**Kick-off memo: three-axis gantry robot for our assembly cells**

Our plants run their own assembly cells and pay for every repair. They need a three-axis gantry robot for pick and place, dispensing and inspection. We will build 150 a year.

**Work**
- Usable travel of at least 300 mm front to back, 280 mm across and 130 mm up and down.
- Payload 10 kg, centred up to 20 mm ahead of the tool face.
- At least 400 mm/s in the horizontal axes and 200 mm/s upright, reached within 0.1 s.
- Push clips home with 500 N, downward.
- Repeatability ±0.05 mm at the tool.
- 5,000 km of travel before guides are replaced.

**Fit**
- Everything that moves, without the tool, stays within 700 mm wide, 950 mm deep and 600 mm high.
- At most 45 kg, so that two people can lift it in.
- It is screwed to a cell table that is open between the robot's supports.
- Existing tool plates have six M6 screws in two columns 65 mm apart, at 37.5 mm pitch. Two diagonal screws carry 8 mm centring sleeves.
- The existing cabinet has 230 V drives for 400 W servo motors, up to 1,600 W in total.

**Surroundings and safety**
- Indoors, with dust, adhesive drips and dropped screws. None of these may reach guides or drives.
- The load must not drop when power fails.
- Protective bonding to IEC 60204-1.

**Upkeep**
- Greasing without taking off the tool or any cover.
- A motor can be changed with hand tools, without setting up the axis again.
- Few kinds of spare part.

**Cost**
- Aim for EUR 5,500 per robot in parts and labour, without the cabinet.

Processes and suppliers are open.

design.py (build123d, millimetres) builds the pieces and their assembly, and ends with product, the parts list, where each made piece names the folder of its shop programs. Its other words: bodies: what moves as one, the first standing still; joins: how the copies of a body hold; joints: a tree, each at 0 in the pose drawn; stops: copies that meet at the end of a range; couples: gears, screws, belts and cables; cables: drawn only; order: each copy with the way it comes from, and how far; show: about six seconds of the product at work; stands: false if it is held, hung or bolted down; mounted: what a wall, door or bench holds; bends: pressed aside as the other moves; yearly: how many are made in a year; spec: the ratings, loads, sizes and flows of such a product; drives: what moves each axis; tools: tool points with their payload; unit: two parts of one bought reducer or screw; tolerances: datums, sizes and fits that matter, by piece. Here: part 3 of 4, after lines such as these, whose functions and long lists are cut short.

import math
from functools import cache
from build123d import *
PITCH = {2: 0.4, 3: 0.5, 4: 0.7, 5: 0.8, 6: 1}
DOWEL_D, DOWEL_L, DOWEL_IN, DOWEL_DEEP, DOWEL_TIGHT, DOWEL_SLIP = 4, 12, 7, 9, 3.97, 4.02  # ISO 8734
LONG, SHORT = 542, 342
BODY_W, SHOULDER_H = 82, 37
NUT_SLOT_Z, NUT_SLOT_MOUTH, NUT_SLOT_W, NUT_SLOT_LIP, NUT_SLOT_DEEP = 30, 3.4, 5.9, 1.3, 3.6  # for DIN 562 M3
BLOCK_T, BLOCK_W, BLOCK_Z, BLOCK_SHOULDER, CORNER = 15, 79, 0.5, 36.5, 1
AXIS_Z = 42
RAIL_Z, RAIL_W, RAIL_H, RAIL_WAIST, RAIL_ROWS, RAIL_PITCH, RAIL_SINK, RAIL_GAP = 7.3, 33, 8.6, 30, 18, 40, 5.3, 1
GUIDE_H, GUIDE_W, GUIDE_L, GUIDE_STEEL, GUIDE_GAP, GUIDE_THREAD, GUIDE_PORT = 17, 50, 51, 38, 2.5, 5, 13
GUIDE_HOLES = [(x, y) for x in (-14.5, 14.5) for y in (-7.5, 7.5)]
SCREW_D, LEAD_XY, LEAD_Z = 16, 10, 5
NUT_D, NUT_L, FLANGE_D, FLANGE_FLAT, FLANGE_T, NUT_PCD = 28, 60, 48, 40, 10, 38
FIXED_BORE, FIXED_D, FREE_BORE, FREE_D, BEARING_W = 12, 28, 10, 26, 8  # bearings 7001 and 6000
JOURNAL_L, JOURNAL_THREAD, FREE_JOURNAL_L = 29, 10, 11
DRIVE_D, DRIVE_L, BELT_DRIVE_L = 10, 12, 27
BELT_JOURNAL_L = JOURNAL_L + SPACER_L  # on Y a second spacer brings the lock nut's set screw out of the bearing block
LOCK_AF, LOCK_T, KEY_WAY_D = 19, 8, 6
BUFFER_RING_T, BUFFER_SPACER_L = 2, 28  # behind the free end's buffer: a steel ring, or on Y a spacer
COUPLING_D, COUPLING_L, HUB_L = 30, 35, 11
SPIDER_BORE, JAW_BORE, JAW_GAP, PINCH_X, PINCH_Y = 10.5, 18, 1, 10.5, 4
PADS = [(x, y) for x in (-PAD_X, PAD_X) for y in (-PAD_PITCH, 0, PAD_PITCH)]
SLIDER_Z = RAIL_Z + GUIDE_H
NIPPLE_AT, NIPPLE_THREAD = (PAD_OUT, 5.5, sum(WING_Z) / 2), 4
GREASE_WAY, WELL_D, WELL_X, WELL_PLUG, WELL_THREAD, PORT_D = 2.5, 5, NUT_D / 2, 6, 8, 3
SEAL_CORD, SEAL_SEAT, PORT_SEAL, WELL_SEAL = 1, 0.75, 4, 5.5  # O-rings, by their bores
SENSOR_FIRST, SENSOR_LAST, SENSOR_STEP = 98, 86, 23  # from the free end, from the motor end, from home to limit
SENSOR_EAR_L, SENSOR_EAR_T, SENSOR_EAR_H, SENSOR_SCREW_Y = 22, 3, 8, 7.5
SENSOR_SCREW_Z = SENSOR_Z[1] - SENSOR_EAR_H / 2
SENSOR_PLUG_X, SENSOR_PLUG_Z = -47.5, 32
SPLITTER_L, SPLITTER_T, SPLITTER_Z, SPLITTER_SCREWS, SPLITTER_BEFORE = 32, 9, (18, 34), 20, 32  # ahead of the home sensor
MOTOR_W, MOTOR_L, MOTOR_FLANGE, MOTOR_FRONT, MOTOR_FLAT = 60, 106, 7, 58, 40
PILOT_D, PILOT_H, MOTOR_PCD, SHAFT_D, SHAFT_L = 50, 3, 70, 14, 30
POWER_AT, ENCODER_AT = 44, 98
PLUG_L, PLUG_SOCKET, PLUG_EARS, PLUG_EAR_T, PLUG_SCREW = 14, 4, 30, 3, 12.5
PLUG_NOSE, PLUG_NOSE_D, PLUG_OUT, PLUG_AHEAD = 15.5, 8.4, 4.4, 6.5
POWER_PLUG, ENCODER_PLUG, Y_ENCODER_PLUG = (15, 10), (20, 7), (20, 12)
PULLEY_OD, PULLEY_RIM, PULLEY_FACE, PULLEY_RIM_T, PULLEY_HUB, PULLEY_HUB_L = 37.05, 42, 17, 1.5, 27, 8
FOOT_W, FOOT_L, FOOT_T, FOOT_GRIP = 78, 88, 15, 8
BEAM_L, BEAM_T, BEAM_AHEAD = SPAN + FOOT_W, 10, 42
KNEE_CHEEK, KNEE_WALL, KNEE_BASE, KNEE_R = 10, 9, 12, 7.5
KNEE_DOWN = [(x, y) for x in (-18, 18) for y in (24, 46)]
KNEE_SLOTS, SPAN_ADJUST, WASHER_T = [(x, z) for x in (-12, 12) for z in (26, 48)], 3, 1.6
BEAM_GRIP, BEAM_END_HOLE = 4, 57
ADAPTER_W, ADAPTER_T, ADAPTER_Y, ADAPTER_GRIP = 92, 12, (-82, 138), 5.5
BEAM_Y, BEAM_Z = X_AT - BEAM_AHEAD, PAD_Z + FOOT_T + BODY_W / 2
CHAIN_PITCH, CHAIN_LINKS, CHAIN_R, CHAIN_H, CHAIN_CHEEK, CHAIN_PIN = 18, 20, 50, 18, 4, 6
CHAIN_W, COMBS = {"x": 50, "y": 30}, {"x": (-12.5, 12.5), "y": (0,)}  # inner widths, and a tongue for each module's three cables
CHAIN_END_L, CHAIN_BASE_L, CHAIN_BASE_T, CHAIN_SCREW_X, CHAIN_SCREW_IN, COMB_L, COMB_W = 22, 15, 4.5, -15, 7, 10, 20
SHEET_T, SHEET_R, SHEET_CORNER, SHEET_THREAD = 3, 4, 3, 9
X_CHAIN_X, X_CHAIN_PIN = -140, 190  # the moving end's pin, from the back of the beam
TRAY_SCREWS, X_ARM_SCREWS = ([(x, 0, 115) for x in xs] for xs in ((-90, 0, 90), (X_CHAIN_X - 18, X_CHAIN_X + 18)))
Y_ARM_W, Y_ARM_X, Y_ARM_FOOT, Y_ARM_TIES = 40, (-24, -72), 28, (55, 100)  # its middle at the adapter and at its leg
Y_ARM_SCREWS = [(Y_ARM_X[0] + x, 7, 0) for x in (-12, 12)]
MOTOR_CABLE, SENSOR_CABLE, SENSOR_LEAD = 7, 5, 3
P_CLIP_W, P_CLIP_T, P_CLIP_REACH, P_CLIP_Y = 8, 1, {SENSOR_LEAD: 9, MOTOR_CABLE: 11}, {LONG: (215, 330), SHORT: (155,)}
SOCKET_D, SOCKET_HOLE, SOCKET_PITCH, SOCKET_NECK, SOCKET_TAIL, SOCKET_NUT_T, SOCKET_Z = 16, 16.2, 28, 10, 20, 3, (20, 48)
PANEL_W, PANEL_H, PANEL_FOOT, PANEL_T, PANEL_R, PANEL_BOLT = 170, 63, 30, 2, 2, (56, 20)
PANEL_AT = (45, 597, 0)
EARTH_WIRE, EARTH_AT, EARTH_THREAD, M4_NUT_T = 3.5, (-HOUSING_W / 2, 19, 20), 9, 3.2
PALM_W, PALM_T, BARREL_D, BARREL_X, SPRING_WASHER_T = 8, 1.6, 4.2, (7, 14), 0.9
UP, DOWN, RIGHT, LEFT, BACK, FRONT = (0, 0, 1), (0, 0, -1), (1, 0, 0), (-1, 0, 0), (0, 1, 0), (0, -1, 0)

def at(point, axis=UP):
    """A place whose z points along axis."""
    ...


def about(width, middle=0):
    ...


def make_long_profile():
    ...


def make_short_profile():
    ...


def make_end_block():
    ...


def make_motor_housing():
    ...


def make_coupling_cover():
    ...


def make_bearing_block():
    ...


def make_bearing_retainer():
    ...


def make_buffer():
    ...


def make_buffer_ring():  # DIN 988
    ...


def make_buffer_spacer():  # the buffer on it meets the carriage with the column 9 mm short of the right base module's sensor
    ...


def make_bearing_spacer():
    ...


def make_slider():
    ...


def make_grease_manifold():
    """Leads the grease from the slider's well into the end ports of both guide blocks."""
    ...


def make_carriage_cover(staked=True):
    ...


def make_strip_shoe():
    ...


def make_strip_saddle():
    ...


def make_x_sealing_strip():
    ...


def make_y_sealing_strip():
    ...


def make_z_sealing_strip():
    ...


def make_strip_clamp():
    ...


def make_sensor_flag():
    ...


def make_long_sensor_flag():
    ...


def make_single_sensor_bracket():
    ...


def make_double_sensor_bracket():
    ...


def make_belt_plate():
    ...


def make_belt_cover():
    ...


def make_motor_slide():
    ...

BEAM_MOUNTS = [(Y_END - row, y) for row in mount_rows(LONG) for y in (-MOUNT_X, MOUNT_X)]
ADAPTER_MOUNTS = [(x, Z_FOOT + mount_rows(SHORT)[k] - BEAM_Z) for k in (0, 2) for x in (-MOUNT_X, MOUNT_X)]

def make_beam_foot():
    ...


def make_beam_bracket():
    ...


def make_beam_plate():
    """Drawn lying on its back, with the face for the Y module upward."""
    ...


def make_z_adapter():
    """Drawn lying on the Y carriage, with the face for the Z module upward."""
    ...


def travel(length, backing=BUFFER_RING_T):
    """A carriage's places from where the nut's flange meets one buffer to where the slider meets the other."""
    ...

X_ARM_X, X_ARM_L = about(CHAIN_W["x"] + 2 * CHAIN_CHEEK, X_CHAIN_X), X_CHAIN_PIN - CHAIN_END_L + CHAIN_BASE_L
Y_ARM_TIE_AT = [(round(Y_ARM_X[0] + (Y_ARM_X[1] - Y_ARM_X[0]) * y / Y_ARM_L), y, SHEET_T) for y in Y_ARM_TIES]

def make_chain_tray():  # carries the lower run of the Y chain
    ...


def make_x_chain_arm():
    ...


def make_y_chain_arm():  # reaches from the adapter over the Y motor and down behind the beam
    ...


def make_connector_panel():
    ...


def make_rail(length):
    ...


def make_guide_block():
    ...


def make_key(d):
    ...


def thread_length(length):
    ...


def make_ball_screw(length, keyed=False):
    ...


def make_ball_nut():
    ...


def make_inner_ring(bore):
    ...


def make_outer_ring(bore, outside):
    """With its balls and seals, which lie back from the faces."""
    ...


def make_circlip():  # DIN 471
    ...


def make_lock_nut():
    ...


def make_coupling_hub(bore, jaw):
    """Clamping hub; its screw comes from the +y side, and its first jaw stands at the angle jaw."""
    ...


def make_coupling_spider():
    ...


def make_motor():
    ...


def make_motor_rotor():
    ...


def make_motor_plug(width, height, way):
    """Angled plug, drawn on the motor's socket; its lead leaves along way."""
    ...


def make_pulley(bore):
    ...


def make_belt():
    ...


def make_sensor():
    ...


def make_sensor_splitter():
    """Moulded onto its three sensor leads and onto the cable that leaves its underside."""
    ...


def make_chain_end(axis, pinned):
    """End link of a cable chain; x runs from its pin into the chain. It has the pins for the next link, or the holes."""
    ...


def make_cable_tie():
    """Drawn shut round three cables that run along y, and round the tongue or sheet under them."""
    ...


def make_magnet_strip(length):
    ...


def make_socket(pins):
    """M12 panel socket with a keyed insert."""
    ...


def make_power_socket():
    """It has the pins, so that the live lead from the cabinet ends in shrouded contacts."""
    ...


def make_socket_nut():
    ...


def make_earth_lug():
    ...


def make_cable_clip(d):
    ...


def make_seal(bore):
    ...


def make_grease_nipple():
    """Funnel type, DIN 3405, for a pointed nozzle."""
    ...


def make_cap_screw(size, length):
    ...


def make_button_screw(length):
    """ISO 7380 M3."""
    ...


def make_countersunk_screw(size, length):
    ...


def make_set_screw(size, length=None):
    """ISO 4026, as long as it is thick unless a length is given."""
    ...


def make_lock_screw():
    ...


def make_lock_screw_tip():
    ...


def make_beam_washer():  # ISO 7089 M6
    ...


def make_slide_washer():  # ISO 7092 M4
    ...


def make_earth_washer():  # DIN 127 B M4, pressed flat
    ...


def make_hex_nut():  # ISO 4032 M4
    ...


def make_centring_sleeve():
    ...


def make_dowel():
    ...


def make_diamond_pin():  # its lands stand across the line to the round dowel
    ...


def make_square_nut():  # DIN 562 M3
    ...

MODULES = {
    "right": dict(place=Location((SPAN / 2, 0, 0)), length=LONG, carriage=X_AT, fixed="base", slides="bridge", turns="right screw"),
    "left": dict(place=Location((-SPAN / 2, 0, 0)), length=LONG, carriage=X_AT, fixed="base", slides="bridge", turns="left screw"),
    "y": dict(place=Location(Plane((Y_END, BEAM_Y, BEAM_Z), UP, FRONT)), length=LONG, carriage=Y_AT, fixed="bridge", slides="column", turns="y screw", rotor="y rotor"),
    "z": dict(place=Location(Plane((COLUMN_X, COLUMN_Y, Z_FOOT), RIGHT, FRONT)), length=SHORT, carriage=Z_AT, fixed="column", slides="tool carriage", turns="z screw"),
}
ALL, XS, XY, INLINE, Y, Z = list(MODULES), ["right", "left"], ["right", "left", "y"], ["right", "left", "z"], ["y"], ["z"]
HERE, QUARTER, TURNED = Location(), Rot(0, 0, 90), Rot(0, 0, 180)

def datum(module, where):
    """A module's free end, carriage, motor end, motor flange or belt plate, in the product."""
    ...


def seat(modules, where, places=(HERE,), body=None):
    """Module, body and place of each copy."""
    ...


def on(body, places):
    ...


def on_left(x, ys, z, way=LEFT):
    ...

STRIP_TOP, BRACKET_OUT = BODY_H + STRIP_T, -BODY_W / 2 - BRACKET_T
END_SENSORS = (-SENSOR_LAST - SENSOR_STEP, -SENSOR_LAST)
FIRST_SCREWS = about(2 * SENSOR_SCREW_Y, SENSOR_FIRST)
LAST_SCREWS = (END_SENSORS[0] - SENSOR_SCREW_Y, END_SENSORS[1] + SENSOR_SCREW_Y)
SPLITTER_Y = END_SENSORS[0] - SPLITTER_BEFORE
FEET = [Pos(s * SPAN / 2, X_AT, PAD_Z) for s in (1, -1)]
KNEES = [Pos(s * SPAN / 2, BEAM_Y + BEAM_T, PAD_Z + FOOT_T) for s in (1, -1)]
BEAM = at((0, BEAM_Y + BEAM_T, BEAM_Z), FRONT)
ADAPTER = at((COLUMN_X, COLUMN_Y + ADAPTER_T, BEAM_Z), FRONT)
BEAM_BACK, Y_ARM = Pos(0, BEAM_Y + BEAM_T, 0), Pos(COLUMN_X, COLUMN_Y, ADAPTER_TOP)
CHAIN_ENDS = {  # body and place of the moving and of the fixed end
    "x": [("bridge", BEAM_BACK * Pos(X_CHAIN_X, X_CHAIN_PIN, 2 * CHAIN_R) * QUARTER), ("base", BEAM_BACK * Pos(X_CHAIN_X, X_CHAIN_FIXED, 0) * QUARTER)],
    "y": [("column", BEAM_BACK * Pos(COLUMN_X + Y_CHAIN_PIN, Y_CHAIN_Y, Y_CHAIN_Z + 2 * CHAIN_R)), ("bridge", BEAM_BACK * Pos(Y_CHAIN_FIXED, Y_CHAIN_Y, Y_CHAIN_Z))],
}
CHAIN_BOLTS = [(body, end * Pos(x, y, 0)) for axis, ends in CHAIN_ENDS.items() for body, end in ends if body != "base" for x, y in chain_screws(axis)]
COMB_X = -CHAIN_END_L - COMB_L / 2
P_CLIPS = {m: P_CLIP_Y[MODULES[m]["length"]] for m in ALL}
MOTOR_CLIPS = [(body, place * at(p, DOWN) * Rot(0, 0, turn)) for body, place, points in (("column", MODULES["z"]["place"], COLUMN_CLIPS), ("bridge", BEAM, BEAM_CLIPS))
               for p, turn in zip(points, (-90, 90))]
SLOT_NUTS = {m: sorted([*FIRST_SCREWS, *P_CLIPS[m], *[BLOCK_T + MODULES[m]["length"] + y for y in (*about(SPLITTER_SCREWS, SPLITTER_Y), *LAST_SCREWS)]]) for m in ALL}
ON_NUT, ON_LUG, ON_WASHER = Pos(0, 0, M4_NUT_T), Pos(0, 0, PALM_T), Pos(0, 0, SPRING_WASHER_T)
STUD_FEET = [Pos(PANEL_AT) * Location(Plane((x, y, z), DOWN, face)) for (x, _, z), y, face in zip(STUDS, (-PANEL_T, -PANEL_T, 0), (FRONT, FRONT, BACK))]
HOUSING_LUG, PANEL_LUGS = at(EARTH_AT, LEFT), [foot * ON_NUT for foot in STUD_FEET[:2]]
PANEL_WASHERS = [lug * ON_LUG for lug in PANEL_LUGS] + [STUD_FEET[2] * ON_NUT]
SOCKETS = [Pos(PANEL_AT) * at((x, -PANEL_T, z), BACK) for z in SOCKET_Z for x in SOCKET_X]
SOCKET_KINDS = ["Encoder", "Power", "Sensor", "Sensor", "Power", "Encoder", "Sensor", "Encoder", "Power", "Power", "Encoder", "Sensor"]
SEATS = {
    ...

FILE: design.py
    "Bracket screw": seat(ALL, "free", on_left(BRACKET_OUT, FIRST_SCREWS, NUT_SLOT_Z)) + seat(ALL, "end", on_left(BRACKET_OUT, LAST_SCREWS, NUT_SLOT_Z)),
    "Square nut": [s for m in ALL for s in seat([m], "free", on_left(NUT_SLOT_LIP - BODY_W / 2, SLOT_NUTS[m], NUT_SLOT_Z, RIGHT))],
    "Cable clip": [s for m in ALL for s in seat([m], "free", on_left(-BODY_W / 2, P_CLIPS[m], NUT_SLOT_Z))],
    "Cable clip screw": [s for m in ALL for s in seat([m], "free", on_left(-BODY_W / 2 - 2 * P_CLIP_T, P_CLIPS[m], NUT_SLOT_Z))],
    "Sensor splitter": seat(ALL, "end", [Pos(0, SPLITTER_Y, 0)]),
    "Splitter screw": seat(ALL, "end", on_left(-BODY_W / 2 - SPLITTER_T, about(SPLITTER_SCREWS, SPLITTER_Y), NUT_SLOT_Z)),
    "Limit sensor": seat(ALL, "free", [Pos(0, SENSOR_FIRST, 0)]) + seat(ALL, "end", [Pos(0, END_SENSORS[1], 0)]),
    "Home sensor": seat(ALL, "end", [Pos(0, END_SENSORS[0], 0)]),
    "Sensor screw": [s for where, y in (("free", SENSOR_FIRST), ("end", END_SENSORS[0]), ("end", END_SENSORS[1]))
                     for s in seat(ALL, where, on_left(BRACKET_OUT - SENSOR_EAR_T, about(2 * SENSOR_SCREW_Y, y), SENSOR_SCREW_Z))],
    "Beam foot": on("bridge", FEET),
    "Foot screw": on("bridge", [foot * Pos(x, y, FOOT_GRIP) for foot in FEET for x, y in PADS]),
    "Beam bracket": on("bridge", KNEES),
    "Beam bracket screw": on("bridge", [knee * Pos(x, y, KNEE_BASE) for knee in KNEES for x, y in KNEE_DOWN]),
    "Beam plate": on("bridge", [BEAM]),
    "Beam washer": on("bridge", [knee * at((x, KNEE_WALL, z), BACK) for knee in KNEES for x, z in KNEE_SLOTS]),
    "Beam plate screw": on("bridge", [knee * at((x, KNEE_WALL + WASHER_T, z), BACK) for knee in KNEES for x, z in KNEE_SLOTS]),
    "Y module screw": on("bridge", [BEAM * at((x, y, BEAM_T - BEAM_GRIP), DOWN) for x, y in BEAM_MOUNTS]),
    "Z adapter": on("column", [ADAPTER]),
    "Adapter screw": on("column", [ADAPTER * Pos(y, x, ADAPTER_GRIP) for x, y in PADS]),
    "Z module screw": on("column", [ADAPTER * at((x, y, ADAPTER_T - ADAPTER_GRIP), DOWN) for x, y in ADAPTER_MOUNTS]),
    "Motor cable clip": [("gantry", body, clip) for body, clip in MOTOR_CLIPS],
    "Motor cable clip screw": [("gantry", body, clip * Pos(0, 0, 2 * P_CLIP_T)) for body, clip in MOTOR_CLIPS],
    "Chain tray": on("bridge", [BEAM_BACK]),
    "X chain arm": on("bridge", [BEAM_BACK]),
    "Y chain arm": on("column", [Y_ARM]),
    "Chain bracket screw": on("bridge", [BEAM_BACK * at((x, SHEET_T, z), BACK) for x, _, z in TRAY_SCREWS + X_ARM_SCREWS])
                           + on("column", [Y_ARM * Pos(x, y, SHEET_T) for x, y, _ in Y_ARM_SCREWS]),
    **{f"{axis.upper()} chain {name} end": [("gantry", *end)] for axis, ends in CHAIN_ENDS.items() for name, end in zip(("moving", "fixed"), ends)},
    "Chain end screw": [("gantry", body, p * Pos(0, 0, CHAIN_BASE_T)) for body, p in CHAIN_BOLTS],
    "Chain end nut": [("gantry", body, p * at((0, 0, -SHEET_T), DOWN)) for body, p in CHAIN_BOLTS],
    "Cable tie": [("gantry", body, end * Pos(COMB_X, y, CHAIN_BASE_T) * QUARTER) for axis, ends in CHAIN_ENDS.items() for body, end in ends for y in COMBS[axis]]
                 + on("column", [Y_ARM * Pos(p) for p in Y_ARM_TIE_AT]),
    "Connector panel": on("base", [Pos(PANEL_AT)]),
    **{f"{kind} socket": on("base", [p for p, k in zip(SOCKETS, SOCKET_KINDS) if k == kind]) for kind in ("Power", "Encoder", "Sensor")},
    "Socket nut": on("base", [p * Pos(0, 0, PANEL_T) for p in SOCKETS]),
    "Earth stud": on("base", [foot * at((0, 0, -PANEL_T), DOWN) for foot in STUD_FEET]),
    "Earth lug": seat(XS, "end", [HOUSING_LUG]) + on("base", PANEL_LUGS),
    "Earth washer": seat(XS, "end", [HOUSING_LUG * ON_LUG]) + on("base", PANEL_WASHERS),
    "Earth screw": seat(XS, "end", [HOUSING_LUG * ON_LUG * ON_WASHER]),
    "Earth nut": on("base", STUD_FEET + [washer * ON_WASHER for washer in PANEL_WASHERS]),
}


def placed(name, piece):
    return [place * piece for _, _, place in SEATS[name]]


if __name__ == "__main__":
    assembly = Compound(children=[
        *placed("Long profile", make_long_profile()),  # Long profile
        *placed("Short profile", make_short_profile()),  # Short profile
        *placed("Long rail", make_rail(LONG)),  # Long rail
        *placed("Short rail", make_rail(SHORT)),  # Short rail
        *placed("Rail screw", make_cap_screw(4, 10)),  # Rail screw
        *placed("Long magnet strip", make_magnet_strip(LONG)),  # Long magnet strip
        *placed("Short magnet strip", make_magnet_strip(SHORT)),  # Short magnet strip
        *placed("Diamond pin", make_diamond_pin()),  # Diamond pin
        *placed("Dowel", make_dowel()),  # Dowel
        *placed("End block", make_end_block()),  # End block
        *placed("End block screw", make_cap_screw(4, 16)),  # End block screw
        *placed("Motor housing", make_motor_housing()),  # Motor housing
        *placed("Bearing block", make_bearing_block()),  # Bearing block
        *placed("Housing screw", make_cap_screw(4, 16)),  # Housing screw
        *placed("Coupling cover", make_coupling_cover()),  # Coupling cover
        *placed("Coupling cover screw", make_cap_screw(3, 8)),  # Coupling cover screw
        *placed("Guide block", make_guide_block()),  # Guide block
        *placed("Z guide block", make_guide_block()),  # Z guide block
        *placed("Slider", make_slider()),  # Slider
        *placed("Slider screw", make_cap_screw(4, 8)),  # Slider screw
        *placed("Grease nipple", make_grease_nipple()),  # Grease nipple
        *placed("Well plug", make_set_screw(WELL_PLUG)),  # Well plug
        *placed("Grease manifold", make_grease_manifold()),  # Grease manifold
        *placed("Manifold plug", make_set_screw(3)),  # Manifold plug
        *placed("Manifold screw", make_cap_screw(3, 10)),  # Manifold screw
        *placed("Well seal", make_seal(WELL_SEAL)),  # Well seal
        *placed("Port seal", make_seal(PORT_SEAL)),  # Port seal
        *placed("Centring sleeve", make_centring_sleeve()),  # Centring sleeve
        *placed("X ball screw", make_ball_screw(LONG)),  # X ball screw
        *placed("Y ball screw", make_ball_screw(LONG, keyed=True)),  # Y ball screw
        *placed("Z ball screw", make_ball_screw(SHORT)),  # Z ball screw
        *placed("X ball nut", make_ball_nut()),  # X ball nut
        *placed("Y ball nut", make_ball_nut()),  # Y ball nut
        *placed("Z ball nut", make_ball_nut()),  # Z ball nut
        *placed("Flange screw", make_cap_screw(5, 20)),  # Flange screw
        *placed("Fixed bearing outer ring", make_outer_ring(FIXED_BORE, FIXED_D)),  # Fixed bearing outer ring
        *placed("Fixed bearing inner ring", make_inner_ring(FIXED_BORE)),  # Fixed bearing inner ring
        *placed("Free bearing outer ring", make_outer_ring(FREE_BORE, FREE_D)),  # Free bearing outer ring
        *placed("Free bearing inner ring", make_inner_ring(FREE_BORE)),  # Free bearing inner ring
        *placed("Circlip", make_circlip()),  # Circlip
        *placed("Bearing retainer", make_bearing_retainer()),  # Bearing retainer
        *placed("Retainer screw", make_countersunk_screw(3, 10)),  # Retainer screw
        *placed("Buffer ring", make_buffer_ring()),  # Buffer ring
        *placed("Buffer spacer", make_buffer_spacer()),  # Buffer spacer
        *placed("Buffer", make_buffer()),  # Buffer
        *placed("Bearing spacer", make_bearing_spacer()),  # Bearing spacer
        *placed("Lock nut", make_lock_nut()),  # Lock nut
        *placed("Lock screw", make_lock_screw()),  # Lock screw
        *placed("Lock screw tip", make_lock_screw_tip()),  # Lock screw tip
        *placed("Coupling screw hub", make_coupling_hub(DRIVE_D, 135)),  # Coupling screw hub
        *placed("Coupling spider", make_coupling_spider()),  # Coupling spider
        *placed("Coupling motor hub", make_coupling_hub(SHAFT_D, 45)),  # Coupling motor hub
        *placed("Coupling clamp screw", make_cap_screw(3, 12)),  # Coupling clamp screw
        *placed("Servo motor", make_motor()),  # Servo motor
        *placed("Servo rotor", make_motor_rotor()),  # Servo rotor
        *placed("Brake servo motor", make_motor()),  # Brake servo motor
        *placed("Brake servo rotor", make_motor_rotor()),  # Brake servo rotor
        *placed("Motor screw", make_cap_screw(5, 16)),  # Motor screw
        *placed("Y motor screw", make_cap_screw(5, 12)),  # Y motor screw
        *placed("Power plug", make_motor_plug(*POWER_PLUG, FRONT)),  # Power plug
        *placed("Encoder plug", make_motor_plug(*ENCODER_PLUG, FRONT)),  # Encoder plug
        *placed("Y power plug", make_motor_plug(*POWER_PLUG, BACK)),  # Y power plug
        *placed("Y encoder plug", make_motor_plug(*Y_ENCODER_PLUG, BACK)),  # Y encoder plug
        *placed("Plug screw", make_cap_screw(2, 6)),  # Plug screw
        *placed("Belt plate", make_belt_plate()),  # Belt plate
        *placed("Belt plate screw", make_cap_screw(4, 12)),  # Belt plate screw
        *placed("Motor slide", make_motor_slide()),  # Motor slide
        *placed("Slide washer", make_slide_washer()),  # Slide washer
        *placed("Slide screw", make_cap_screw(4, 18)),  # Slide screw
        *placed("Tension screw", make_countersunk_screw(4, 12)),  # Tension screw
        *placed("Slide stop", make_set_screw(4, 6)),  # Slide stop
        *placed("Driven pulley", make_pulley(DRIVE_D)),  # Driven pulley
        *placed("Motor pulley", make_pulley(SHAFT_D)),  # Motor pulley
        *placed("Driven pulley key", make_key(DRIVE_D)),  # Driven pulley key
        *placed("Motor key", make_key(SHAFT_D)),  # Motor key
        *placed("Pulley set screw", make_set_screw(4)),  # Pulley set screw
        *placed("Timing belt", make_belt()),  # Timing belt
        *placed("Belt cover", make_belt_cover()),  # Belt cover
        *placed("Belt cover screw", make_cap_screw(3, 30)),  # Belt cover screw
        *placed("Strip saddle", make_strip_saddle()),  # Strip saddle
        *placed("Saddle screw", make_countersunk_screw(3, 10)),  # Saddle screw
        *placed("X sealing strip", make_x_sealing_strip()),  # X sealing strip
        *placed("Y sealing strip", make_y_sealing_strip()),  # Y sealing strip
        *placed("Z sealing strip", make_z_sealing_strip()),  # Z sealing strip
        *placed("Strip clamp", make_strip_clamp()),  # Strip clamp
        *placed("Strip clamp screw", make_button_screw(6)),  # Strip clamp screw
        *placed("Carriage cover", make_carriage_cover()),  # Carriage cover
        *placed("Strip shoe", make_strip_shoe()),  # Strip shoe
        *placed("Carriage cover screw", make_cap_screw(3, 8)),  # Carriage cover screw
        *placed("Sensor flag", make_sensor_flag()),  # Sensor flag
        *placed("Long sensor flag", make_long_sensor_flag()),  # Long sensor flag
        *placed("Flag screw", make_button_screw(6)),  # Flag screw
        *placed("Single sensor bracket", make_single_sensor_bracket()),  # Single sensor bracket
        *placed("Double sensor bracket", make_double_sensor_bracket()),  # Double sensor bracket
        *placed("Bracket screw", make_button_screw(6)),  # Bracket screw
        *placed("Square nut", make_square_nut()),  # Square nut

        *placed("Cable clip", make_cable_clip(SENSOR_LEAD)),  # Cable clip
        *placed("Cable clip screw", make_button_screw(5)),  # Cable clip screw
        *placed("Sensor splitter", make_sensor_splitter()),  # Sensor splitter
        *placed("Splitter screw", make_button_screw(12)),  # Splitter screw
        *placed("Limit sensor", make_sensor()),  # Limit sensor
        *placed("Home sensor", make_sensor()),  # Home sensor
        *placed("Sensor screw", make_button_screw(6)),  # Sensor screw
        *placed("Beam foot", make_beam_foot()),  # Beam foot
        *placed("Foot screw", make_cap_screw(6, 20)),  # Foot screw
        *placed("Beam bracket", make_beam_bracket()),  # Beam bracket
        *placed("Beam bracket screw", make_cap_screw(6, 25)),  # Beam bracket screw
        *placed("Beam plate", make_beam_plate()),  # Beam plate
        *placed("Beam washer", make_beam_washer()),  # Beam washer
        *placed("Beam plate screw", make_cap_screw(6, 20)),  # Beam plate screw
        *placed("Y module screw", make_cap_screw(6, 16)),  # Y module screw
        *placed("Z adapter", make_z_adapter()),  # Z adapter
        *placed("Adapter screw", make_cap_screw(6, 18)),  # Adapter screw
        *placed("Z module screw", make_cap_screw(6, 18)),  # Z module screw
        *placed("Motor cable clip", make_cable_clip(MOTOR_CABLE)),  # Motor cable clip
        *placed("Motor cable clip screw", make_button_screw(8)),  # Motor cable clip screw
        *placed("Chain tray", make_chain_tray()),  # Chain tray
        *placed("X chain arm", make_x_chain_arm()),  # X chain arm
        *placed("Y chain arm", make_y_chain_arm()),  # Y chain arm
        *placed("Chain bracket screw", make_cap_screw(4, 10)),  # Chain bracket screw
        *placed("X chain moving end", make_chain_end("x", pinned=False)),  # X chain moving end
        *placed("X chain fixed end", make_chain_end("x", pinned=True)),  # X chain fixed end
        *placed("Y chain moving end", make_chain_end("y", pinned=False)),  # Y chain moving end
        *placed("Y chain fixed end", make_chain_end("y", pinned=True)),  # Y chain fixed end
        *placed("Chain end screw", make_countersunk_screw(4, 12)),  # Chain end screw
        *placed("Chain end nut", make_hex_nut()),  # Chain end nut
        *placed("Cable tie", make_cable_tie()),  # Cable tie
        *placed("Connector panel", make_connector_panel()),  # Connector panel
        *placed("Power socket", make_power_socket()),  # Power socket
        *placed("Encoder socket", make_socket(8)),  # Encoder socket
        *placed("Sensor socket", make_socket(5)),  # Sensor socket
        *placed("Socket nut", make_socket_nut()),  # Socket nut
        *placed("Earth stud", make_cap_screw(4, 16)),  # Earth stud
        *placed("Earth lug", make_earth_lug()),  # Earth lug
        *placed("Earth washer", make_earth_washer()),  # Earth washer
        *placed("Earth screw", make_cap_screw(4, 10)),  # Earth screw
        *placed("Earth nut", make_hex_nut()),  # Earth nut
    ])


# ---- Names, order of assembly and joins
def copies(module, *names):
    return [f"{name}-{k + 1}" for name in names for k, (m, _, _) in enumerate(SEATS[name]) if m == module]


def point(place, p=(0, 0, 0)):
    return [round(v, 3) for v in (place * Pos(*p)).position]


def heading(place, way):
    return [round(b - a, 3) for a, b in zip(point(place), point(place, way))]


def put(what, way=None, travel=40, module=None):
    if not way:
        return {"put": what}
    return {"put": what, "from": heading(MODULES[module]["place"], way) if module else way, "travel": travel}


PROFILES, RAILS, BLOCKS = ("Long profile", "Short profile"), ("Long rail", "Short rail"), ("Guide block", "Z guide block")
MAGNETS, MOTORS, ROTORS = ("Long magnet strip", "Short magnet strip"), ("Servo motor", "Brake servo motor"), ("Servo rotor", "Brake servo rotor")
SCREWS, NUTS, STRIPS = ([f"{axis} {name}" for axis in "XYZ"] for name in ("ball screw", "ball nut", "sealing strip"))


def module_steps(m):
    def of(*names):
        return copies(m, *names)

    def go(what, way=None, travel=40):
        return put(what, way, travel, m)

    def group(name, steps, way, travel):
        return [{"group": f"{m} {name}", "steps": steps}, go([f"@{m} {name}"], way, travel)]

    whole = MODULES[m]["length"] + 80
    outer, inner, buffers = of("Fixed bearing outer ring"), of("Fixed bearing inner ring"), of("Buffer")
    port_seals, blocks, pinch_screws = of("Port seal"), of(*BLOCKS), of("Coupling clamp screw")
    # Each block is held against the slider's shoulder and the manifold while it is tightened; the grease ways are filled before the strip goes on.
    steps = [
        go(of(*PROFILES)), go(of(*RAILS), UP, 70), go(of("Rail screw"), UP, 70), go(of(*MAGNETS), UP, 10),
        go(of("Dowel", "Diamond pin")[::2], FRONT, 15), go(of("Dowel", "Diamond pin")[1::2], BACK, 15),
        *reversed([go([nut], FRONT, y) for nut, y in zip(of("Square nut"), SLOT_NUTS[m])]),
        *group("slider", [go(of("Slider")), go(of("Well plug"), DOWN), go(of("Grease nipple"), RIGHT), go(of("Well seal"), DOWN),
                          go(of("Grease manifold"), DOWN), go(of("Manifold screw"), DOWN), go(of("Manifold plug"), RIGHT),
                          go(port_seals[:1], FRONT, 60), go(port_seals[1:], BACK, 60), go(blocks[:1], FRONT, 60), go(blocks[1:], BACK, 60), go(of("Slider screw"), UP, 70),
                          go(of(*SCREWS, *NUTS), FRONT, whole), go(of("Flange screw"), FRONT)], FRONT, whole),
        *group("fixed end", [go(of("Motor housing", "Bearing block")), go([outer[0], inner[0]], FRONT), go([outer[1], inner[1]], FRONT),
                             go(of("Bearing retainer"), FRONT), go(of("Retainer screw"), FRONT), go(buffers[1:], FRONT)], BACK, 90),
        go(of("Housing screw"), BACK, 90), *[go([spacer], BACK, 80) for spacer in of("Bearing spacer")],
        go(of("Lock nut"), BACK, 80), go(of("Lock screw", "Lock screw tip"), LEFT, 45),
        go(buffers[:1], FRONT, 60), go(of("Buffer ring", "Buffer spacer"), FRONT, 60), go(of("Free bearing outer ring", "Free bearing inner ring"), FRONT), go(of("Circlip"), FRONT),
        go(of("End block"), FRONT), go(of("End block screw"), FRONT),
    ]
    if m in INLINE:
        steps += [
            *group("coupling", [go(of("Coupling screw hub", "Coupling spider", "Coupling motor hub"))], BACK, 60), go(pinch_screws[:1], LEFT),
            go(of(*MOTORS, *ROTORS), BACK), go(of("Motor screw"), BACK, 120), go(pinch_screws[1:], UP),
            go(of("Coupling cover"), UP), go(of("Coupling cover screw"), UP),
        ]
    else:
        grubs = of("Pulley set screw")
        steps += [
            go(of("Belt plate"), BACK, 50), go(of("Belt plate screw"), BACK), go(of("Driven pulley key"), RIGHT, 10),
            go(of("Driven pulley"), BACK), go(grubs[:1], RIGHT, 15), go(grubs[1:2], UP, 15),
            *group("motor", [go(of(*MOTORS, *ROTORS)), go(of("Motor slide"), BACK), go(of("Y motor screw"), FRONT, 120), go(of("Motor key"), RIGHT, 10),
                             go(of("Motor pulley"), BACK), go(grubs[2:3], RIGHT, 8), go(grubs[3:], DOWN, 15)], FRONT, 50),
            go(of("Slide washer"), BACK), go(of("Slide screw"), BACK),
            # The endless belt is slipped over the rims with the slide run in; the slide screws are tightened once it is taut
            {"put": of("Timing belt"), "in_place": "threaded"}, go(of("Tension screw"), RIGHT),
            go(of("Slide stop"), RIGHT),  # run in against the slide's lug when the belt is taut
            go(of("Belt cover"), BACK), go(of("Belt cover screw"), BACK),
        ]
    if m in XS:
        steps += [go(of(name), LEFT) for name in ("Earth lug", "Earth washer", "Earth screw")]
    return steps + [
        go(of("Power plug", "Encoder plug", "Y power plug", "Y encoder plug"), RIGHT), go(of("Plug screw"), RIGHT),
        go(of("Strip saddle"), UP), go(of("Saddle screw"), UP), go(of(*STRIPS), UP), go(of("Strip clamp"), UP), go(of("Strip clamp screw"), UP),
        go(of("Single sensor bracket", "Double sensor bracket"), LEFT), go(of("Bracket screw"), LEFT), go(of("Cable clip"), LEFT), go(of("Cable clip screw"), LEFT),
        go(of("Sensor splitter"), LEFT), go(of("Splitter screw"), LEFT),
        go(of("Limit sensor", "Home sensor"), LEFT), go(of("Sensor screw"), LEFT), go(of("Sensor flag", "Long sensor flag"), UP), go(of("Flag screw"), LEFT),
        *group("cover", [go(of("Carriage cover")), go(of("Strip shoe"), DOWN)], UP, 30), go(of("Carriage cover screw"), UP),
    ] + [go(of("Centring sleeve"), UP, 10)] * (m in XY)


def module_in(m, way):
    return [{"group": f"{m} module", "steps": module_steps(m)}, put([f"@{m} module"], way, 100)]


def gantry(way, *names):
    return [put(copies("gantry", name), way, 80) for name in names]


PINS, SHEET_SCREWS, CHAIN_SCREWS, TIES = (copies("gantry", name) for name in ("Dowel", "Chain bracket screw", "Chain end screw", "Cable tie"))
EARTH_STUDS, EARTH_NUTS, EARTH_WASHERS = (copies("gantry", f"Earth {name}") for name in ("stud", "nut", "washer"))
ORDER = [
    *module_steps("right"), *module_in("left", UP),  # the first module too is built on the bench and then bolted down
    *gantry(UP, "Beam foot", "Foot screw"),
    {"group": "right bracket", "steps": [put(["Beam bracket-1"]), put(PINS[:2], DOWN, 15)]}, put(["@right bracket"], UP), put(["Beam bracket-2"], UP),
    *gantry(UP, "Beam bracket screw"),
    {"group": "beam", "steps": [*module_steps("y"), put(PINS[3:5], BACK, 15), *gantry(BACK, "Beam plate", "Y module screw"), put(PINS[2:3], BACK, 15)]},
    {"put": ["@beam"], "path": [[0, -DOWEL_L, 0], [0, 0, 100]]},
    *gantry(BACK, "Beam washer", "Beam plate screw"), *gantry(FRONT, "Z adapter", "Adapter screw"),
    {"group": "z module", "steps": [*module_steps("z"), put(PINS[5:], BACK, 15)]}, put(["@z module"], FRONT, 100),
    *gantry(BACK, "Z module screw", "Chain tray"), put(SHEET_SCREWS[:3], BACK),
    put(["Y chain moving end-1", "Y chain fixed end-1"], UP, 200), {"put": CHAIN_SCREWS[4:], "path": [[0, 0, 40], [0, 100, 0]]},
    *gantry(BACK, "Y chain arm"), put(SHEET_SCREWS[5:], UP, 280), *gantry(BACK, "X chain arm"), put(SHEET_SCREWS[3:5], BACK, 200),
    put(["X chain moving end-1", "X chain fixed end-1"], BACK, 200), put(CHAIN_SCREWS[:4], UP, 200), put(copies("gantry", "Chain end nut"), DOWN, 10),
    *gantry(BACK, "Motor cable clip", "Motor cable clip screw"), {"put": TIES, "in_place": "tied"},
    *gantry(UP, "Connector panel"), put(EARTH_STUDS[:2], BACK), put(EARTH_NUTS[:2], FRONT), put(EARTH_STUDS[2:], FRONT), put(EARTH_NUTS[2:3], BACK),
    *gantry(FRONT, "Earth lug"), put(EARTH_WASHERS[:2], FRONT), put(EARTH_NUTS[3:5], FRONT), put(EARTH_WASHERS[2:], BACK), put(EARTH_NUTS[5:], BACK),
    *gantry(FRONT, "Power socket", "Encoder socket", "Sensor socket"), *gantry(BACK, "Socket nut"),
]
PIN_HOLDERS = ["Beam bracket-1"] * 2 + ["Beam plate-1"] + copies("y", *PROFILES) * 2 + copies("z", *PROFILES) * 2
TIE_HOLDERS = [f"{axis.upper()} chain {name} end-1" for axis in CHAIN_ENDS for name in ("moving", "fixed") for _ in COMBS[axis]] + ["Y chain arm-1"] * len(Y_ARM_TIES)


def module_joins(m):
    def one(*names):
        return copies(m, *names)[0]

    joins = [[magnet, one(*PROFILES), "glue"] for magnet in copies(m, *MAGNETS)]
    joins += [[dowel, one(*PROFILES), "press"] for dowel in copies(m, "Dowel", "Diamond pin")]
    joins += [[one("Carriage cover"), shoe, "stake"] for shoe in copies(m, "Strip shoe")]
    free_end = copies(m, "End block", "Buffer ring", "Buffer spacer") + copies(m, "Buffer")[:1]
    joins += [[piece, holder, "glue"] for holder, piece in zip(free_end, free_end[1:])] + [[copies(m, "Buffer")[1], one("Bearing retainer"), "glue"]]
    joins += [[one("Circlip"), one(*SCREWS), "snap"]]  # spread with pliers and let into its groove
    if m in INLINE:
        joins += [[one("Coupling screw hub"), one(*SCREWS), "clamp"], [one("Coupling motor hub"), one(*ROTORS), "clamp"]]
    return joins


AXES = {"right": "x", "left": "x", "y": "y", "z": "z"}
LEADS = {"right": LEAD_XY, "left": LEAD_XY, "y": LEAD_XY, "z": LEAD_Z}
RATED_NM, PEAK_NM, RATED_RPM, EFFICIENCY, PAYLOAD_KG = 1.27, 3.8, 3000, 0.9, 10


def stroke(m):
    return [y - MODULES[m]["carriage"] for y in travel(MODULES[m]["length"], BUFFER_SPACER_L if m == "y" else BUFFER_RING_T)]


def thrust(torque, m):
    return int(torque * 2 * math.pi * EFFICIENCY * 1000 / LEADS[m])


# ---- Cable runs, of chain-rated cable
KINDS = ("sensor", "encoder", "power")  # side by side in this order, from the outside of a chain
SIZES = (SENSOR_CABLE, MOTOR_CABLE, MOTOR_CABLE)
LANES = (-7.5, -1, 6.5)  # on a tongue
BEND, LANE = 3.1, 9  # radius of a fixed bend, in diameters; between cables on the table


def run(body, *stops, place=HERE):
    return [[body, point(place, p), heading(place, Vector(way).normalized())] for p, way in stops]


def laid(body, d, *points, place=HERE):
    """Straight from point to point, with an arc in each corner."""
    points = [Vector(p) for p in points]
    ways = [(b - a).normalized() for a, b in zip(points, points[1:])]
    stops = [(points[0], ways[0])]
    for corner, before, after in zip(points[1:], ways, ways[1:]):
        reach = BEND * d * math.tan(math.radians(before.get_angle(after)) / 2)
        stops += [(corner - before * reach, before), (corner + after * reach, after)]
    stops = [stop for stop, (ahead, _) in zip(stops, stops[1:] + [(points[-1], None)]) if (ahead - stop[0]).length > 0.2]
    return run(body, *stops, (points[-1], ways[-1]), place=place)


def cable(d, *runs, finish="black rubber"):
    return {"d": d, "finish": finish, "through": [stop for stops in runs for stop in stops]}


def sensor_leads(m):
    """Each sensor has its own three-core lead to the splitter."""
    module, x, z = MODULES[m], SENSOR_PLUG_X, NUT_SLOT_Z - P_CLIP_REACH[SENSOR_LEAD]
    end, clipped = BLOCK_T + module["length"], -(BODY_W + SENSOR_LEAD) / 2 - P_CLIP_T
    (front, rear), (home, limit) = about(SPLITTER_L, end + SPLITTER_Y), (end + y for y in END_SENSORS)
    ways = {SENSOR_FIRST: [(clipped, SENSOR_FIRST + SENSOR_STEP, z), (clipped, front, z)], home: [(x, rear, z)], limit: [(clipped, home, z), (clipped, rear, z)]}
    return [cable(SENSOR_LEAD, laid(module["fixed"], SENSOR_LEAD, (x, y, SENSOR_PLUG_Z), (x, y, z), *way, place=module["place"])) for y, way in ways.items()]


def outlet(m, k, seen_from=HERE):
    """Where a module's cable leaves its splitter or its plug."""
    if KINDS[k] == "sensor":
        return point(seen_from.inverse() * datum(m, "end"), (-(BODY_W + SPLITTER_T) / 2, SPLITTER_Y, SPLITTER_Z[0]))
    side, back = 1 if m == "y" else -1, POWER_AT if KINDS[k] == "power" else ENCODER_AT
    return point(seen_from.inverse() * datum(m, "motor"), (MOTOR_W / 2 + PLUG_OUT, side * PLUG_NOSE, PLUG_AHEAD - back))


def tail(k):
    return point(SOCKETS[k], (0, 0, -SOCKET_TAIL))


def clip_eye(k, seen_from=HERE):
    return point(seen_from.inverse() * MOTOR_CLIPS[k][1], (0, P_CLIP_REACH[MOTOR_CABLE], P_CLIP_T + MOTOR_CABLE / 2))


def lane(axis, m, k):
    """Across a chain: in the X chain the Z module's cables lie on the left and the Y module's on the right."""
    return (COMBS[axis][0] + LANES[k]) * (-1 if (axis, m) == ("x", "z") else 1)


def tied(axis, end, m, k, seen_from=HERE):
    """Where a cable is tied to a chain's moving (0) or fixed (1) end."""
    return point(seen_from.inverse() * CHAIN_ENDS[axis][end][1], (COMB_X, lane(axis, m, k), CHAIN_BASE_T + SIZES[k] / 2))


def in_chain(axis, across):
    """From the moving end round the chain's bend to the fixed end."""
    (mover, upper), (holder, lower) = CHAIN_ENDS[axis]
    ahead, straight, z = point(lower.inverse() * upper)[0], CHAIN_LINKS * CHAIN_PITCH - math.pi * CHAIN_R, CHAIN_H / 2
    return (run(mover, *[((x, across, z), RIGHT) for x in (z, (straight - ahead) / 2)], place=upper)
            + run(holder, *[((x, across, z), LEFT) for x in ((straight + ahead) / 2, z)], place=lower))


def to_panel(m, k):
    """Through the X chain, round on the table behind the column's field, and up to the panel's upper row."""
    d, (x, y, z), (sx, sy, sz) = SIZES[k], tied("x", 1, m, k), tail(11 - k if m == "z" else 6 + k)
    radius, low = X_ARM_X[1] + LANE - x, d / 2
    front, back = y - COMB_L / 2 - radius, x + 2 * radius
    way = [(x, front, z), (back, front, low), (back, sy - 85 - radius, low), (sx, sy - 24, sz)]
    return in_chain("x", lane("x", m, k)) + laid("base", d, (x, y, z), *way, (sx, sy, sz))


def z_cable(k):
    """Down the column's back, along the Y arm, through the Y chain and up to the X chain."""
    d, (x, y, z), (ex, ey, ez) = SIZES[k], outlet("z", k, Y_ARM), tied("y", 0, "z", k, Y_ARM)
    (x1, y1, _), (x2, y2, _) = ((tx + LANES[k], ty, tz) for tx, ty, tz in Y_ARM_TIE_AT)
    lying, drop = SHEET_T + d / 2, ex - 28
    if KINDS[k] == "sensor":
        way = [(x, -d / 2, z), (x, -d / 2, 24)]
    else:
        cx, cy, cz = clip_eye(k - 1, Y_ARM)
        way = [(x, cy, z), (cx, cy, z - 50), (cx, cy, lying)]
    column = laid("column", d, (x, y, z), *way, (x1, y1 - LANE, lying), (x1, y1 + LANE, lying), (x2, y2 - LANE, lying), (x2, ey, lying),
                  (drop, ey, lying), (drop, ey, ez), (ex, ey, ez), place=Y_ARM)
    (x, y, z), (ex, ey, ez) = tied("y", 1, "z", k), tied("x", 0, "z", k)
    return cable(d, column, in_chain("y", lane("y", "z", k)), laid("bridge", d, (x, y, z), (ex, y, z), (ex, ey - 85, z), (ex, ey - 25, ez), (ex, ey, ez)), to_panel("z", k))


def y_cable(k):
    """Over the beam or under it, and along the X arm."""
    d, (x, y, z), (ex, ey, ez), back = SIZES[k], outlet("y", k), tied("x", 0, "y", k), BEAM_Y + BEAM_T
    if KINDS[k] == "sensor":
        beside = X_ARM_X[1] + LANE
        way = [(x, back + 12, z), (beside, back + 40, z), (beside, back + 75, ez)]
    else:
        cx, cy, cz = clip_eye(4 - k)
        way = [(x, cy, z), (cx, cy, cz + 25), (cx, cy, ez + d)]
    return cable(d, laid("bridge", d, (x, y, z), *way, (ex, ey - 45, ez), (ex, ey, ez)), to_panel("y", k))


BEHIND_CHAIN = BEAM_Y + BEAM_T + X_CHAIN_PIN + 76  # the left module's cables cross the X chain's track here, clear of its bend


def x_cable(m, k):
    """Over the table to the panel's lower row."""
    rank = SOCKET_KINDS.index(KINDS[k].capitalize())
    d, (x, y, z), (sx, sy, sz) = SIZES[k], outlet(m, k), tail(5 - rank if m == "right" else rank)
    front, behind = sy - (rank + 4) * LANE, BEHIND_CHAIN + (2 - rank) * LANE
    if m == "right":
        beside = PANEL_AT[0] + PANEL_W / 2 + (rank + 4) * LANE
        way = [(x, front)] if KINDS[k] == "sensor" else [(beside, y), (beside, front)]
    else:
        beside = PANEL_AT[0] - PANEL_W / 2 - (rank + 4) * LANE
        way = [(x, behind - 30), (x + 110, behind - 30), (x + 150, behind)] if KINDS[k] == "sensor" else [(x + 36, y), (x + 70, behind)]
        way += [(beside, behind), (beside, front)]
    return cable(d, laid("base", d, (x, y, z), *[(*p, d / 2) for p in [(x, y), *way, (sx, front)]], (sx, sy - LANE, sz), (sx, sy, sz)))


def earth_wire(m, stud):
    """From a stud of the panel over the table and the other cables, and from behind into the lug on a base module."""
    mouth, low = (BARREL_X[1], 0, BARREL_D / 2), EARTH_WIRE / 2
    (sx, sy, sz), (x, y, z), over = point(stud, mouth), point(datum(m, "end") * HOUSING_LUG, mouth), MOTOR_CABLE + low
    if m == "right":
        way = [(sx + 45, sy, over), (sx + 85, y + 36, over), (x, y + 36, z)]
    else:
        behind = BEHIND_CHAIN + 3 * LANE
        way = [(sx - 42, sy, low), (sx - 42, behind, low), (x + 90, behind, over), (x - LANE, behind, over), (x, y + 36, z)]
    return cable(EARTH_WIRE, laid("base", EARTH_WIRE, (sx, sy, sz), (sx, sy, low), *way, (x, y, z)), finish="green plastic")


CABLES = [lead for m in ALL for lead in sensor_leads(m)] + [c for k in range(3) for c in (x_cable("right", k), x_cable("left", k), y_cable(k), z_cable(k))]
CABLES += [earth_wire(m, stud) for m, stud in zip(XS, PANEL_LUGS)]
CABLES += [cable(2 * CHAIN_CHEEK, in_chain(axis, across), finish="black plastic") for axis in CHAIN_ENDS for across in about(CHAIN_W[axis] + CHAIN_CHEEK)]


# ---- Parts list
def thread(d, start, end, male=False, pitch=None):
    return {"male": male, "d": d, "pitch": pitch or PITCH[d], "from": start, "to": end}


def made(name, material, finish, **more):
    return {name: {"folder": name.lower().replace(" ", "_"), "material": material, "finish": finish, **more}}


def unit(bought, material, finish, grams, threads=(), **more):
    return {"bought": bought, "material": material, "finish": finish, "grams": grams, **({"threads": list(threads)} if threads else {}), **more}


def rail_set(rail, block, length):
    name = f"wide profile rail SHW17 with two CR carriages, grease ports facing, {length - 2 * RAIL_GAP} long, each 7.65 kN dynamic, 10.2 kN and 164 N m of roll static"
    return {rail: unit(name, "bearing steel", "ground steel", round(1.9 * length)),
            block: unit(name, "bearing steel", "ground steel", 130, [thread(4, [x, y, GUIDE_H], [x, y, GUIDE_H - GUIDE_THREAD]) for x, y in GUIDE_HOLES])}


def chain_set(axis, grams):
    name = f"cable carrier chain {CHAIN_H - 3} x {CHAIN_W[axis]} inside, bend radius {CHAIN_R}, {CHAIN_LINKS} opening links of {CHAIN_PITCH}, end links with tie tongues"
    return {f"{axis.upper()} chain {end} end": unit(name, "PA6", "black plastic", grams / 2) for end in ("moving", "fixed")}


def screw_set(axis, lead, length, rating, end="", journal=JOURNAL_L):
    top = thread_length(length)
    name = f"ball screw and nut 16 x {lead}, thread {top} long{end}, grease holes in the nut's barrel, {rating} kN"
    threads = [thread(SCREW_D, [0, 0, 0], [0, 0, top], True, lead), thread(FIXED_BORE, [0, 0, -journal], [0, 0, JOURNAL_THREAD - journal], True, 1)]
    return {f"{axis} ball screw": unit(name, "bearing steel", "bright steel", round(1.45 * top + 48), threads),
            f"{axis} ball nut": unit(name, "bearing steel", "grey steel", 250, [thread(SCREW_D, [0, 0, 2 - FLANGE_T], [0, 0, NUT_L - FLANGE_T - 2], pitch=lead)])}


def pulley_unit(bore):
    return unit(f"timing pulley HTD 5M, 24 teeth, 15 mm belt, bore {bore}, keyway", "aluminium 6061", "aluminium", 58,
                [thread(4, [bore / 2 + 2, 0, PULLEY_HUB_L / 2], [PULLEY_HUB / 2, 0, PULLEY_HUB_L / 2]), thread(4, [0, bore / 2, PULLEY_HUB_L / 2], [0, PULLEY_HUB / 2, PULLEY_HUB_L / 2])])


def socket_unit(name):
    return unit(f"circular connector {name}, panel, rear mount, moulded lead", "brass, nickel plated", "nickel", 21, [thread(SOCKET_D, [0, 0, 0], [0, 0, SOCKET_NECK], True, 1.5)])


ALU, WHITE, BRIGHT, BLACK = "aluminium 6061-T6", "#ecebe7 paint", "zinc steel", "blackened steel"
SERVO = "AC servo motor 60 mm flange, 230 V 400 W, 1.27 N m, 3000 rpm, with 17-bit absolute encoder"
BRAKE_SERVO = SERVO + " and 24 V spring-applied brake 1.3 N m"
MOTOR_THREADS = [thread(2, [MOTOR_W / 2, y, -back], [MOTOR_W / 2 - 4, y, -back]) for back in (POWER_AT, ENCODER_AT) for y in (-PLUG_SCREW, PLUG_SCREW)]
COUPLING = "backlash-free jaw coupling 30 x 35, clamping hubs, bores 10 and 14, 7.5 N m"
HUB_THREADS = [thread(3, [PINCH_X, -0.5, HUB_L / 2], [PINCH_X, -10, HUB_L / 2])]
FIXED_BEARING = "angular contact ball bearing 7001, 12 x 28 x 8, sealed, matched for pairs"
SENSOR = "slotted optical sensor, T-shaped, 5 mm slot, 24 V 35 mA, with plug"
BRASS_TIPPED = "set screw with brass tip M4 x 4, socket 2"
MAGNET = "flexible magnet strip 3 x 1.5, bonded ferrite"

PIECES = {
    **made("Long profile", "aluminium 6063-T6", WHITE), **made("Short profile", "aluminium 6063-T6", WHITE),
    **made("End block", ALU, WHITE), **made("Motor housing", ALU, WHITE), **made("Bearing block", ALU, WHITE),
    **made("Coupling cover", "ABS", "#dcdbd8 plastic"), **made("Carriage cover", "ABS", "#ecebe7 plastic", set=True),
    **made("Slider", ALU, "grey anodised aluminium"),
    **made("Strip saddle", "acetal (POM)", "black plastic"), **made("Strip shoe", "acetal (POM)", "black plastic"),
    **{k: v for name in STRIPS for k, v in made(name, "stainless spring steel 301", "stainless steel", flexible=True).items()},
    **made("Strip clamp", "stainless steel 304", "grey steel"),
    **made("Sensor flag", "stainless steel 304", "stainless steel"), **made("Long sensor flag", "stainless steel 304", "stainless steel"),
    **made("Single sensor bracket", "stainless steel 304", "stainless steel"), **made("Double sensor bracket", "stainless steel 304", "stainless steel"),
    **made("Bearing retainer", "mild steel S235", BLACK), **made("Bearing spacer", "steel C45", BLACK),
    **made("Buffer", "rubber NBR", "black rubber"), **made("Buffer spacer", ALU, "aluminium"), **made("Grease manifold", ALU, "aluminium"),
    **made("Belt plate", ALU, WHITE), **made("Belt cover", ALU, WHITE), **made("Motor slide", "mild steel S235", "nickel"),
    **made("Beam foot", ALU, WHITE), **made("Beam bracket", ALU, WHITE), **made("Beam plate", ALU, WHITE), **made("Z adapter", ALU, WHITE),
    **{k: v for name in ("Chain tray", "X chain arm", "Y chain arm") for k, v in made(name, "aluminium 5052-H32", "aluminium").items()},
    **made("Connector panel", "stainless steel 304", "stainless steel"), **chain_set("x", 130), **chain_set("y", 105),
    **rail_set("Long rail", "Guide block", LONG), **rail_set("Short rail", "Z guide block", SHORT),
    **screw_set("X", LEAD_XY, LONG, 10.8), **screw_set("Y", LEAD_XY, LONG, 10.8, ", keyed end", BELT_JOURNAL_L), **screw_set("Z", LEAD_Z, SHORT, 13.5),
    "Fixed bearing outer ring": unit(FIXED_BEARING, "bearing steel", "ground steel", 15),
    "Fixed bearing inner ring": unit(FIXED_BEARING, "bearing steel", "ground steel", 7),
    "Free bearing outer ring": {"bought": "BEARING 6000"},
    "Free bearing inner ring": {"bought": "BEARING 6000"},
    "Circlip": unit("shaft circlip DIN 471 10 x 1, groove 9.6 x 1.1", "spring steel", BLACK, 0.43, flexible=True),
    "Lock nut": unit("bearing lock nut M12 x 1 for a set screw, 19 across flats", "steel C45", BLACK, 12,
                     [thread(FIXED_BORE, [0, 0, 0], [0, 0, LOCK_T], pitch=1), thread(4, [0, FIXED_BORE / 2, LOCK_T / 2], [0, LOCK_AF / 2, LOCK_T / 2])]),
    "Lock screw": unit(BRASS_TIPPED, "steel, 45H", BLACK, 0.18, [thread(4, [0, 0, 0.9], [0, 0, 4], True)]),
    "Lock screw tip": unit(BRASS_TIPPED, "brass", "brass", 0.046),
    "Coupling screw hub": unit(COUPLING, "aluminium", "aluminium", 21, HUB_THREADS),
    "Coupling motor hub": unit(COUPLING, "aluminium", "aluminium", 19, HUB_THREADS),
    "Coupling spider": unit(COUPLING, "TPU", "red plastic", 5),
    "Servo motor": unit(SERVO, "aluminium and steel", "black paint", 1050, MOTOR_THREADS),
    "Servo rotor": unit(SERVO, "steel", "bright steel", 350),
    "Brake servo motor": unit(BRAKE_SERVO, "aluminium and steel", "black paint", 1400, MOTOR_THREADS),
    "Brake servo rotor": unit(BRAKE_SERVO, "steel", "bright steel", 400),
    "Power plug": unit("angled servo power and brake plug, 6 pins, 250 V 9 A, lead to the left", "PA6", "black plastic", 8),
    "Encoder plug": unit("angled servo encoder plug, 8 pins, lead to the left", "PA6", "black plastic", 8),
    "Y power plug": unit("angled servo power and brake plug, 6 pins, 250 V 9 A, lead to the right", "PA6", "black plastic", 8),
    "Y encoder plug": unit("angled servo encoder plug, 8 pins, lead to the right", "PA6", "black plastic", 8),
    "Driven pulley": pulley_unit(DRIVE_D),
    "Motor pulley": pulley_unit(SHAFT_D),
    "Driven pulley key": unit("parallel key DIN6885 A 3 x 3 x 16, steel C45", "steel C45", "bright steel", 1.1),
    "Motor key": unit("parallel key DIN6885 A 5 x 5 x 20, steel C45", "steel C45", "bright steel", 3.7),
    "Timing belt": unit("timing belt HTD 5M, 5 mm pitch, 15 wide, endless, 280 long, 56 teeth", "rubber", "black rubber", 14, flexible=True),
    "Long magnet strip": unit(f"{MAGNET}, {LONG} long", "ferrite", "black plastic", 9),
    "Short magnet strip": unit(f"{MAGNET}, {SHORT} long", "ferrite", "black plastic", 6),
    "Limit sensor": unit(SENSOR + ", normally closed", "PBT", "black plastic", 4),
    "Home sensor": unit(SENSOR + ", normally open", "PBT", "black plastic", 4),
    "Power socket": socket_unit("M12 M, male, 5 pins and earth, 630 V, 8 A"),
    "Encoder socket": socket_unit("M12 A, 8 pins, 30 V, 2 A"),
    "Sensor socket": socket_unit("M12 A, 5 pins, 60 V, 4 A"),
    "Socket nut": unit("hex lock nut M16x1.5, 19 across flats, 3 high", "brass", "nickel", 2.8, [thread(SOCKET_D, [0, 0, 0], [0, 0, SOCKET_NUT_T], pitch=1.5)]),
    "Earth stud": {"bought": "ISO4762 M4x16", "finish": BRIGHT},
    "Earth lug": unit("bare ring terminal 2.5 mm2, M4", "copper, tinned", "tin", 1.2),
    "Earth washer": unit("spring lock washer M4, DIN 127 B, 4.1 x 7.6 x 0.9", "zinc steel", BRIGHT, 0.19),
    "Earth nut": {"bought": "ISO4032 M4"},
    "Cable clip": unit("nylon cable clip for a 3 mm cable, band 8 wide, hole for M3", "PA6", "black plastic", 0.3),
    "Motor cable clip": unit("nylon cable clip for a 7 mm cable, band 8 wide, hole for M3", "PA6", "black plastic", 0.4),
    "Cable tie": unit("cable tie 2.5 x 100, nylon, 80 N", "PA6", "black plastic", 0.25, flexible=True),
    "Sensor splitter": unit("moulded three-way sensor splitter, three leads of 3 cores to one cable of 5 cores, 30 V, 2 A", "TPU", "black plastic", 6),
    "Centring sleeve": unit("centring sleeve 8 h6 x 6.4 x 4, for M6", "stainless steel", "ground steel", 0.55),
    "Buffer ring": unit("shim ring 20 x 28 x 2, steel, DIN 988", "steel", "bright steel", 4.7),
    "Well seal": {"bought": "ORING 5.5x1"},
    "Port seal": {"bought": "ORING 4x1"},
    "Well plug": {"bought": "ISO4026 M6x6", "finish": BLACK},  # both plugs are set with thread sealant
    "Manifold plug": {"bought": "ISO4026 M3x3", "finish": BLACK},
    "Manifold screw": {"bought": "ISO4762 M3x10", "finish": BLACK},
    "Grease nipple": unit("funnel grease nipple M3, DIN 3405", "steel", BLACK, 0.3, [thread(3, [0, 0, -NIPPLE_THREAD], [0, 0, 0], True)]),
    "Dowel": unit("hardened dowel pin 4 m6 x 12, steel, ISO 8734", "hardened steel, 60 HRC", "ground steel", 1.2),
    "Diamond pin": unit("diamond locating pin 4 x 12, straight, shank m6 for pressing in", "hardened steel, 60 HRC", "ground steel", 1),
    "Beam washer": {"bought": "ISO7089 M6"},
    "Slide washer": unit("small plain washer ISO 7092 M4, 4.3 x 8 x 0.5", "zinc steel", BRIGHT, 0.14),
    "Square nut": unit("square nut DIN 562 M3", "steel", BRIGHT, 0.3, [thread(3, [0, 0, 0], [0, 0, 1.8])]),
    "Rail screw": {"bought": "ISO4762 M4x10", "finish": BLACK},
    "End block screw": {"bought": "ISO4762 M4x16", "finish": BRIGHT},
    "Housing screw": {"bought": "ISO4762 M4x16", "finish": BRIGHT},
    "Coupling cover screw": {"bought": "ISO4762 M3x8", "finish": BRIGHT},
    "Slider screw": {"bought": "ISO4762 M4x8", "finish": BLACK},
    "Flange screw": {"bought": "ISO4762 M5x20", "finish": BLACK},
    "Retainer screw": {"bought": "ISO10642 M3x10", "finish": BLACK},
    "Coupling clamp screw": {"bought": "ISO4762 M3x12", "finish": BLACK},
    "Motor screw": {"bought": "ISO4762 M5x16", "finish": BLACK},
    "Y motor screw": {"bought": "ISO4762 M5x12", "finish": BLACK},
    "Plug screw": {"bought": "ISO4762 M2x6", "finish": BLACK},
    "Belt plate screw": {"bought": "ISO4762 M4x12", "finish": BRIGHT},
    "Slide screw": {"bought": "ISO4762 M4x18", "finish": BRIGHT},
    "Tension screw": {"bought": "ISO10642 M4x12", "finish": BRIGHT},
    "Slide stop": {"bought": "ISO4026 M4x6", "finish": BLACK},
    "Pulley set screw": {"bought": "ISO4026 M4x4", "finish": BLACK},
    "Belt cover screw": {"bought": "ISO4762 M3x30", "finish": BRIGHT},
    "Saddle screw": {"bought": "ISO10642 M3x10", "finish": BLACK},
    "Strip clamp screw": {"bought": "ISO7380 M3x6", "finish": BRIGHT},
    "Carriage cover screw": {"bought": "ISO4762 M3x8", "finish": BRIGHT},
    "Flag screw": {"bought": "ISO7380 M3x6", "finish": BRIGHT},
    "Bracket screw": {"bought": "ISO7380 M3x6", "finish": BLACK},
    "Sensor screw": {"bought": "ISO7380 M3x6", "finish": BLACK},
    "Foot screw": {"bought": "ISO4762 M6x20", "finish": BLACK},
    "Beam plate screw": {"bought": "ISO4762 M6x20", "finish": BLACK},
    "Y module screw": {"bought": "ISO4762 M6x16", "finish": BLACK},
    "Adapter screw": {"bought": "ISO4762 M6x18", "finish": BLACK},
    "Z module screw": {"bought": "ISO4762 M6x18", "finish": BLACK},
    "Chain bracket screw": {"bought": "ISO4762 M4x10", "finish": BRIGHT},
    "Chain end screw": {"bought": "ISO10642 M4x12", "finish": BRIGHT},
    "Chain end nut": {"bought": "ISO4032 M4"},
    "Motor cable clip screw": {"bought": "ISO7380 M3x8", "finish": BLACK},
    "Splitter screw": {"bought": "ISO7380 M3x12", "finish": BLACK},
    "Beam bracket screw": {"bought": "ISO4762 M6x25", "finish": BLACK},
    "Cable clip screw": {"bought": "ISO7380 M3x5", "finish": BLACK},
    "Earth screw": {"bought": "ISO4762 M4x10", "finish": BRIGHT},
}

product = {
    "name": "Three-axis ball screw gantry robot",
    "yearly": 150,
    "pieces": PIECES,
    "bodies": {body: [f"{name}-{k + 1}" for name, seats in SEATS.items() for k, s in enumerate(seats) if s[1] == body]
               for body in ("base", "bridge", "column", "tool carriage", "right screw", "left screw", "y screw", "y rotor", "z screw")},
    "joins": [*[join for m in ALL for join in module_joins(m)], *[[pin, holder, "press"] for pin, holder in zip(PINS, PIN_HOLDERS)],
              *[[tie, holder, "tie"] for tie, holder in zip(TIES, TIE_HOLDERS)]],

    "joints": [
        *[{"name": AXES[m], "type": "slide", "on": MODULES[m]["fixed"], "moves": MODULES[m]["slides"], "at": point(datum(m, "carriage"), (0, 0, SLIDER_Z)),
           "axis": heading(MODULES[m]["place"], BACK), "range": stroke(m)} for m in ("right", "y", "z")],
        *[{"name": MODULES[m]["turns"], "type": "hinge", "on": MODULES[m]["fixed"], "moves": MODULES[m]["turns"], "at": point(datum(m, "end"), (0, 0, AXIS_Z)),
           "axis": heading(MODULES[m]["place"], BACK)} for m in ALL],
        {"name": "y rotor", "type": "hinge", "on": "bridge", "moves": "y rotor", "at": point(datum("y", "motor")), "axis": heading(MODULES["y"]["place"], BACK)},
    ],
    "couples": [
        *[{"follows": MODULES[m]["turns"], "drive": AXES[m], "ratio": -360 / LEADS[m], "between": copies(m, *SCREWS, *NUTS), "unit": True} for m in ALL],
        {"follows": "y rotor", "drive": "y screw", "between": ["Motor pulley-1", "Driven pulley-1"], "belt": "Timing belt-1"},
    ],
    "stops": [{"joint": AXES[m], "at": end, "between": [mover, buffer]}
              for m in ALL for end, mover, buffer in zip(stroke(m), copies(m, *NUTS, "Slider"), copies(m, "Buffer"))],
    "bends": [[copies(m, *STRIPS)[0], mover] for m in ALL for mover in copies(m, "Strip saddle", "Saddle screw", "Strip shoe", "Slider", "Carriage cover")],
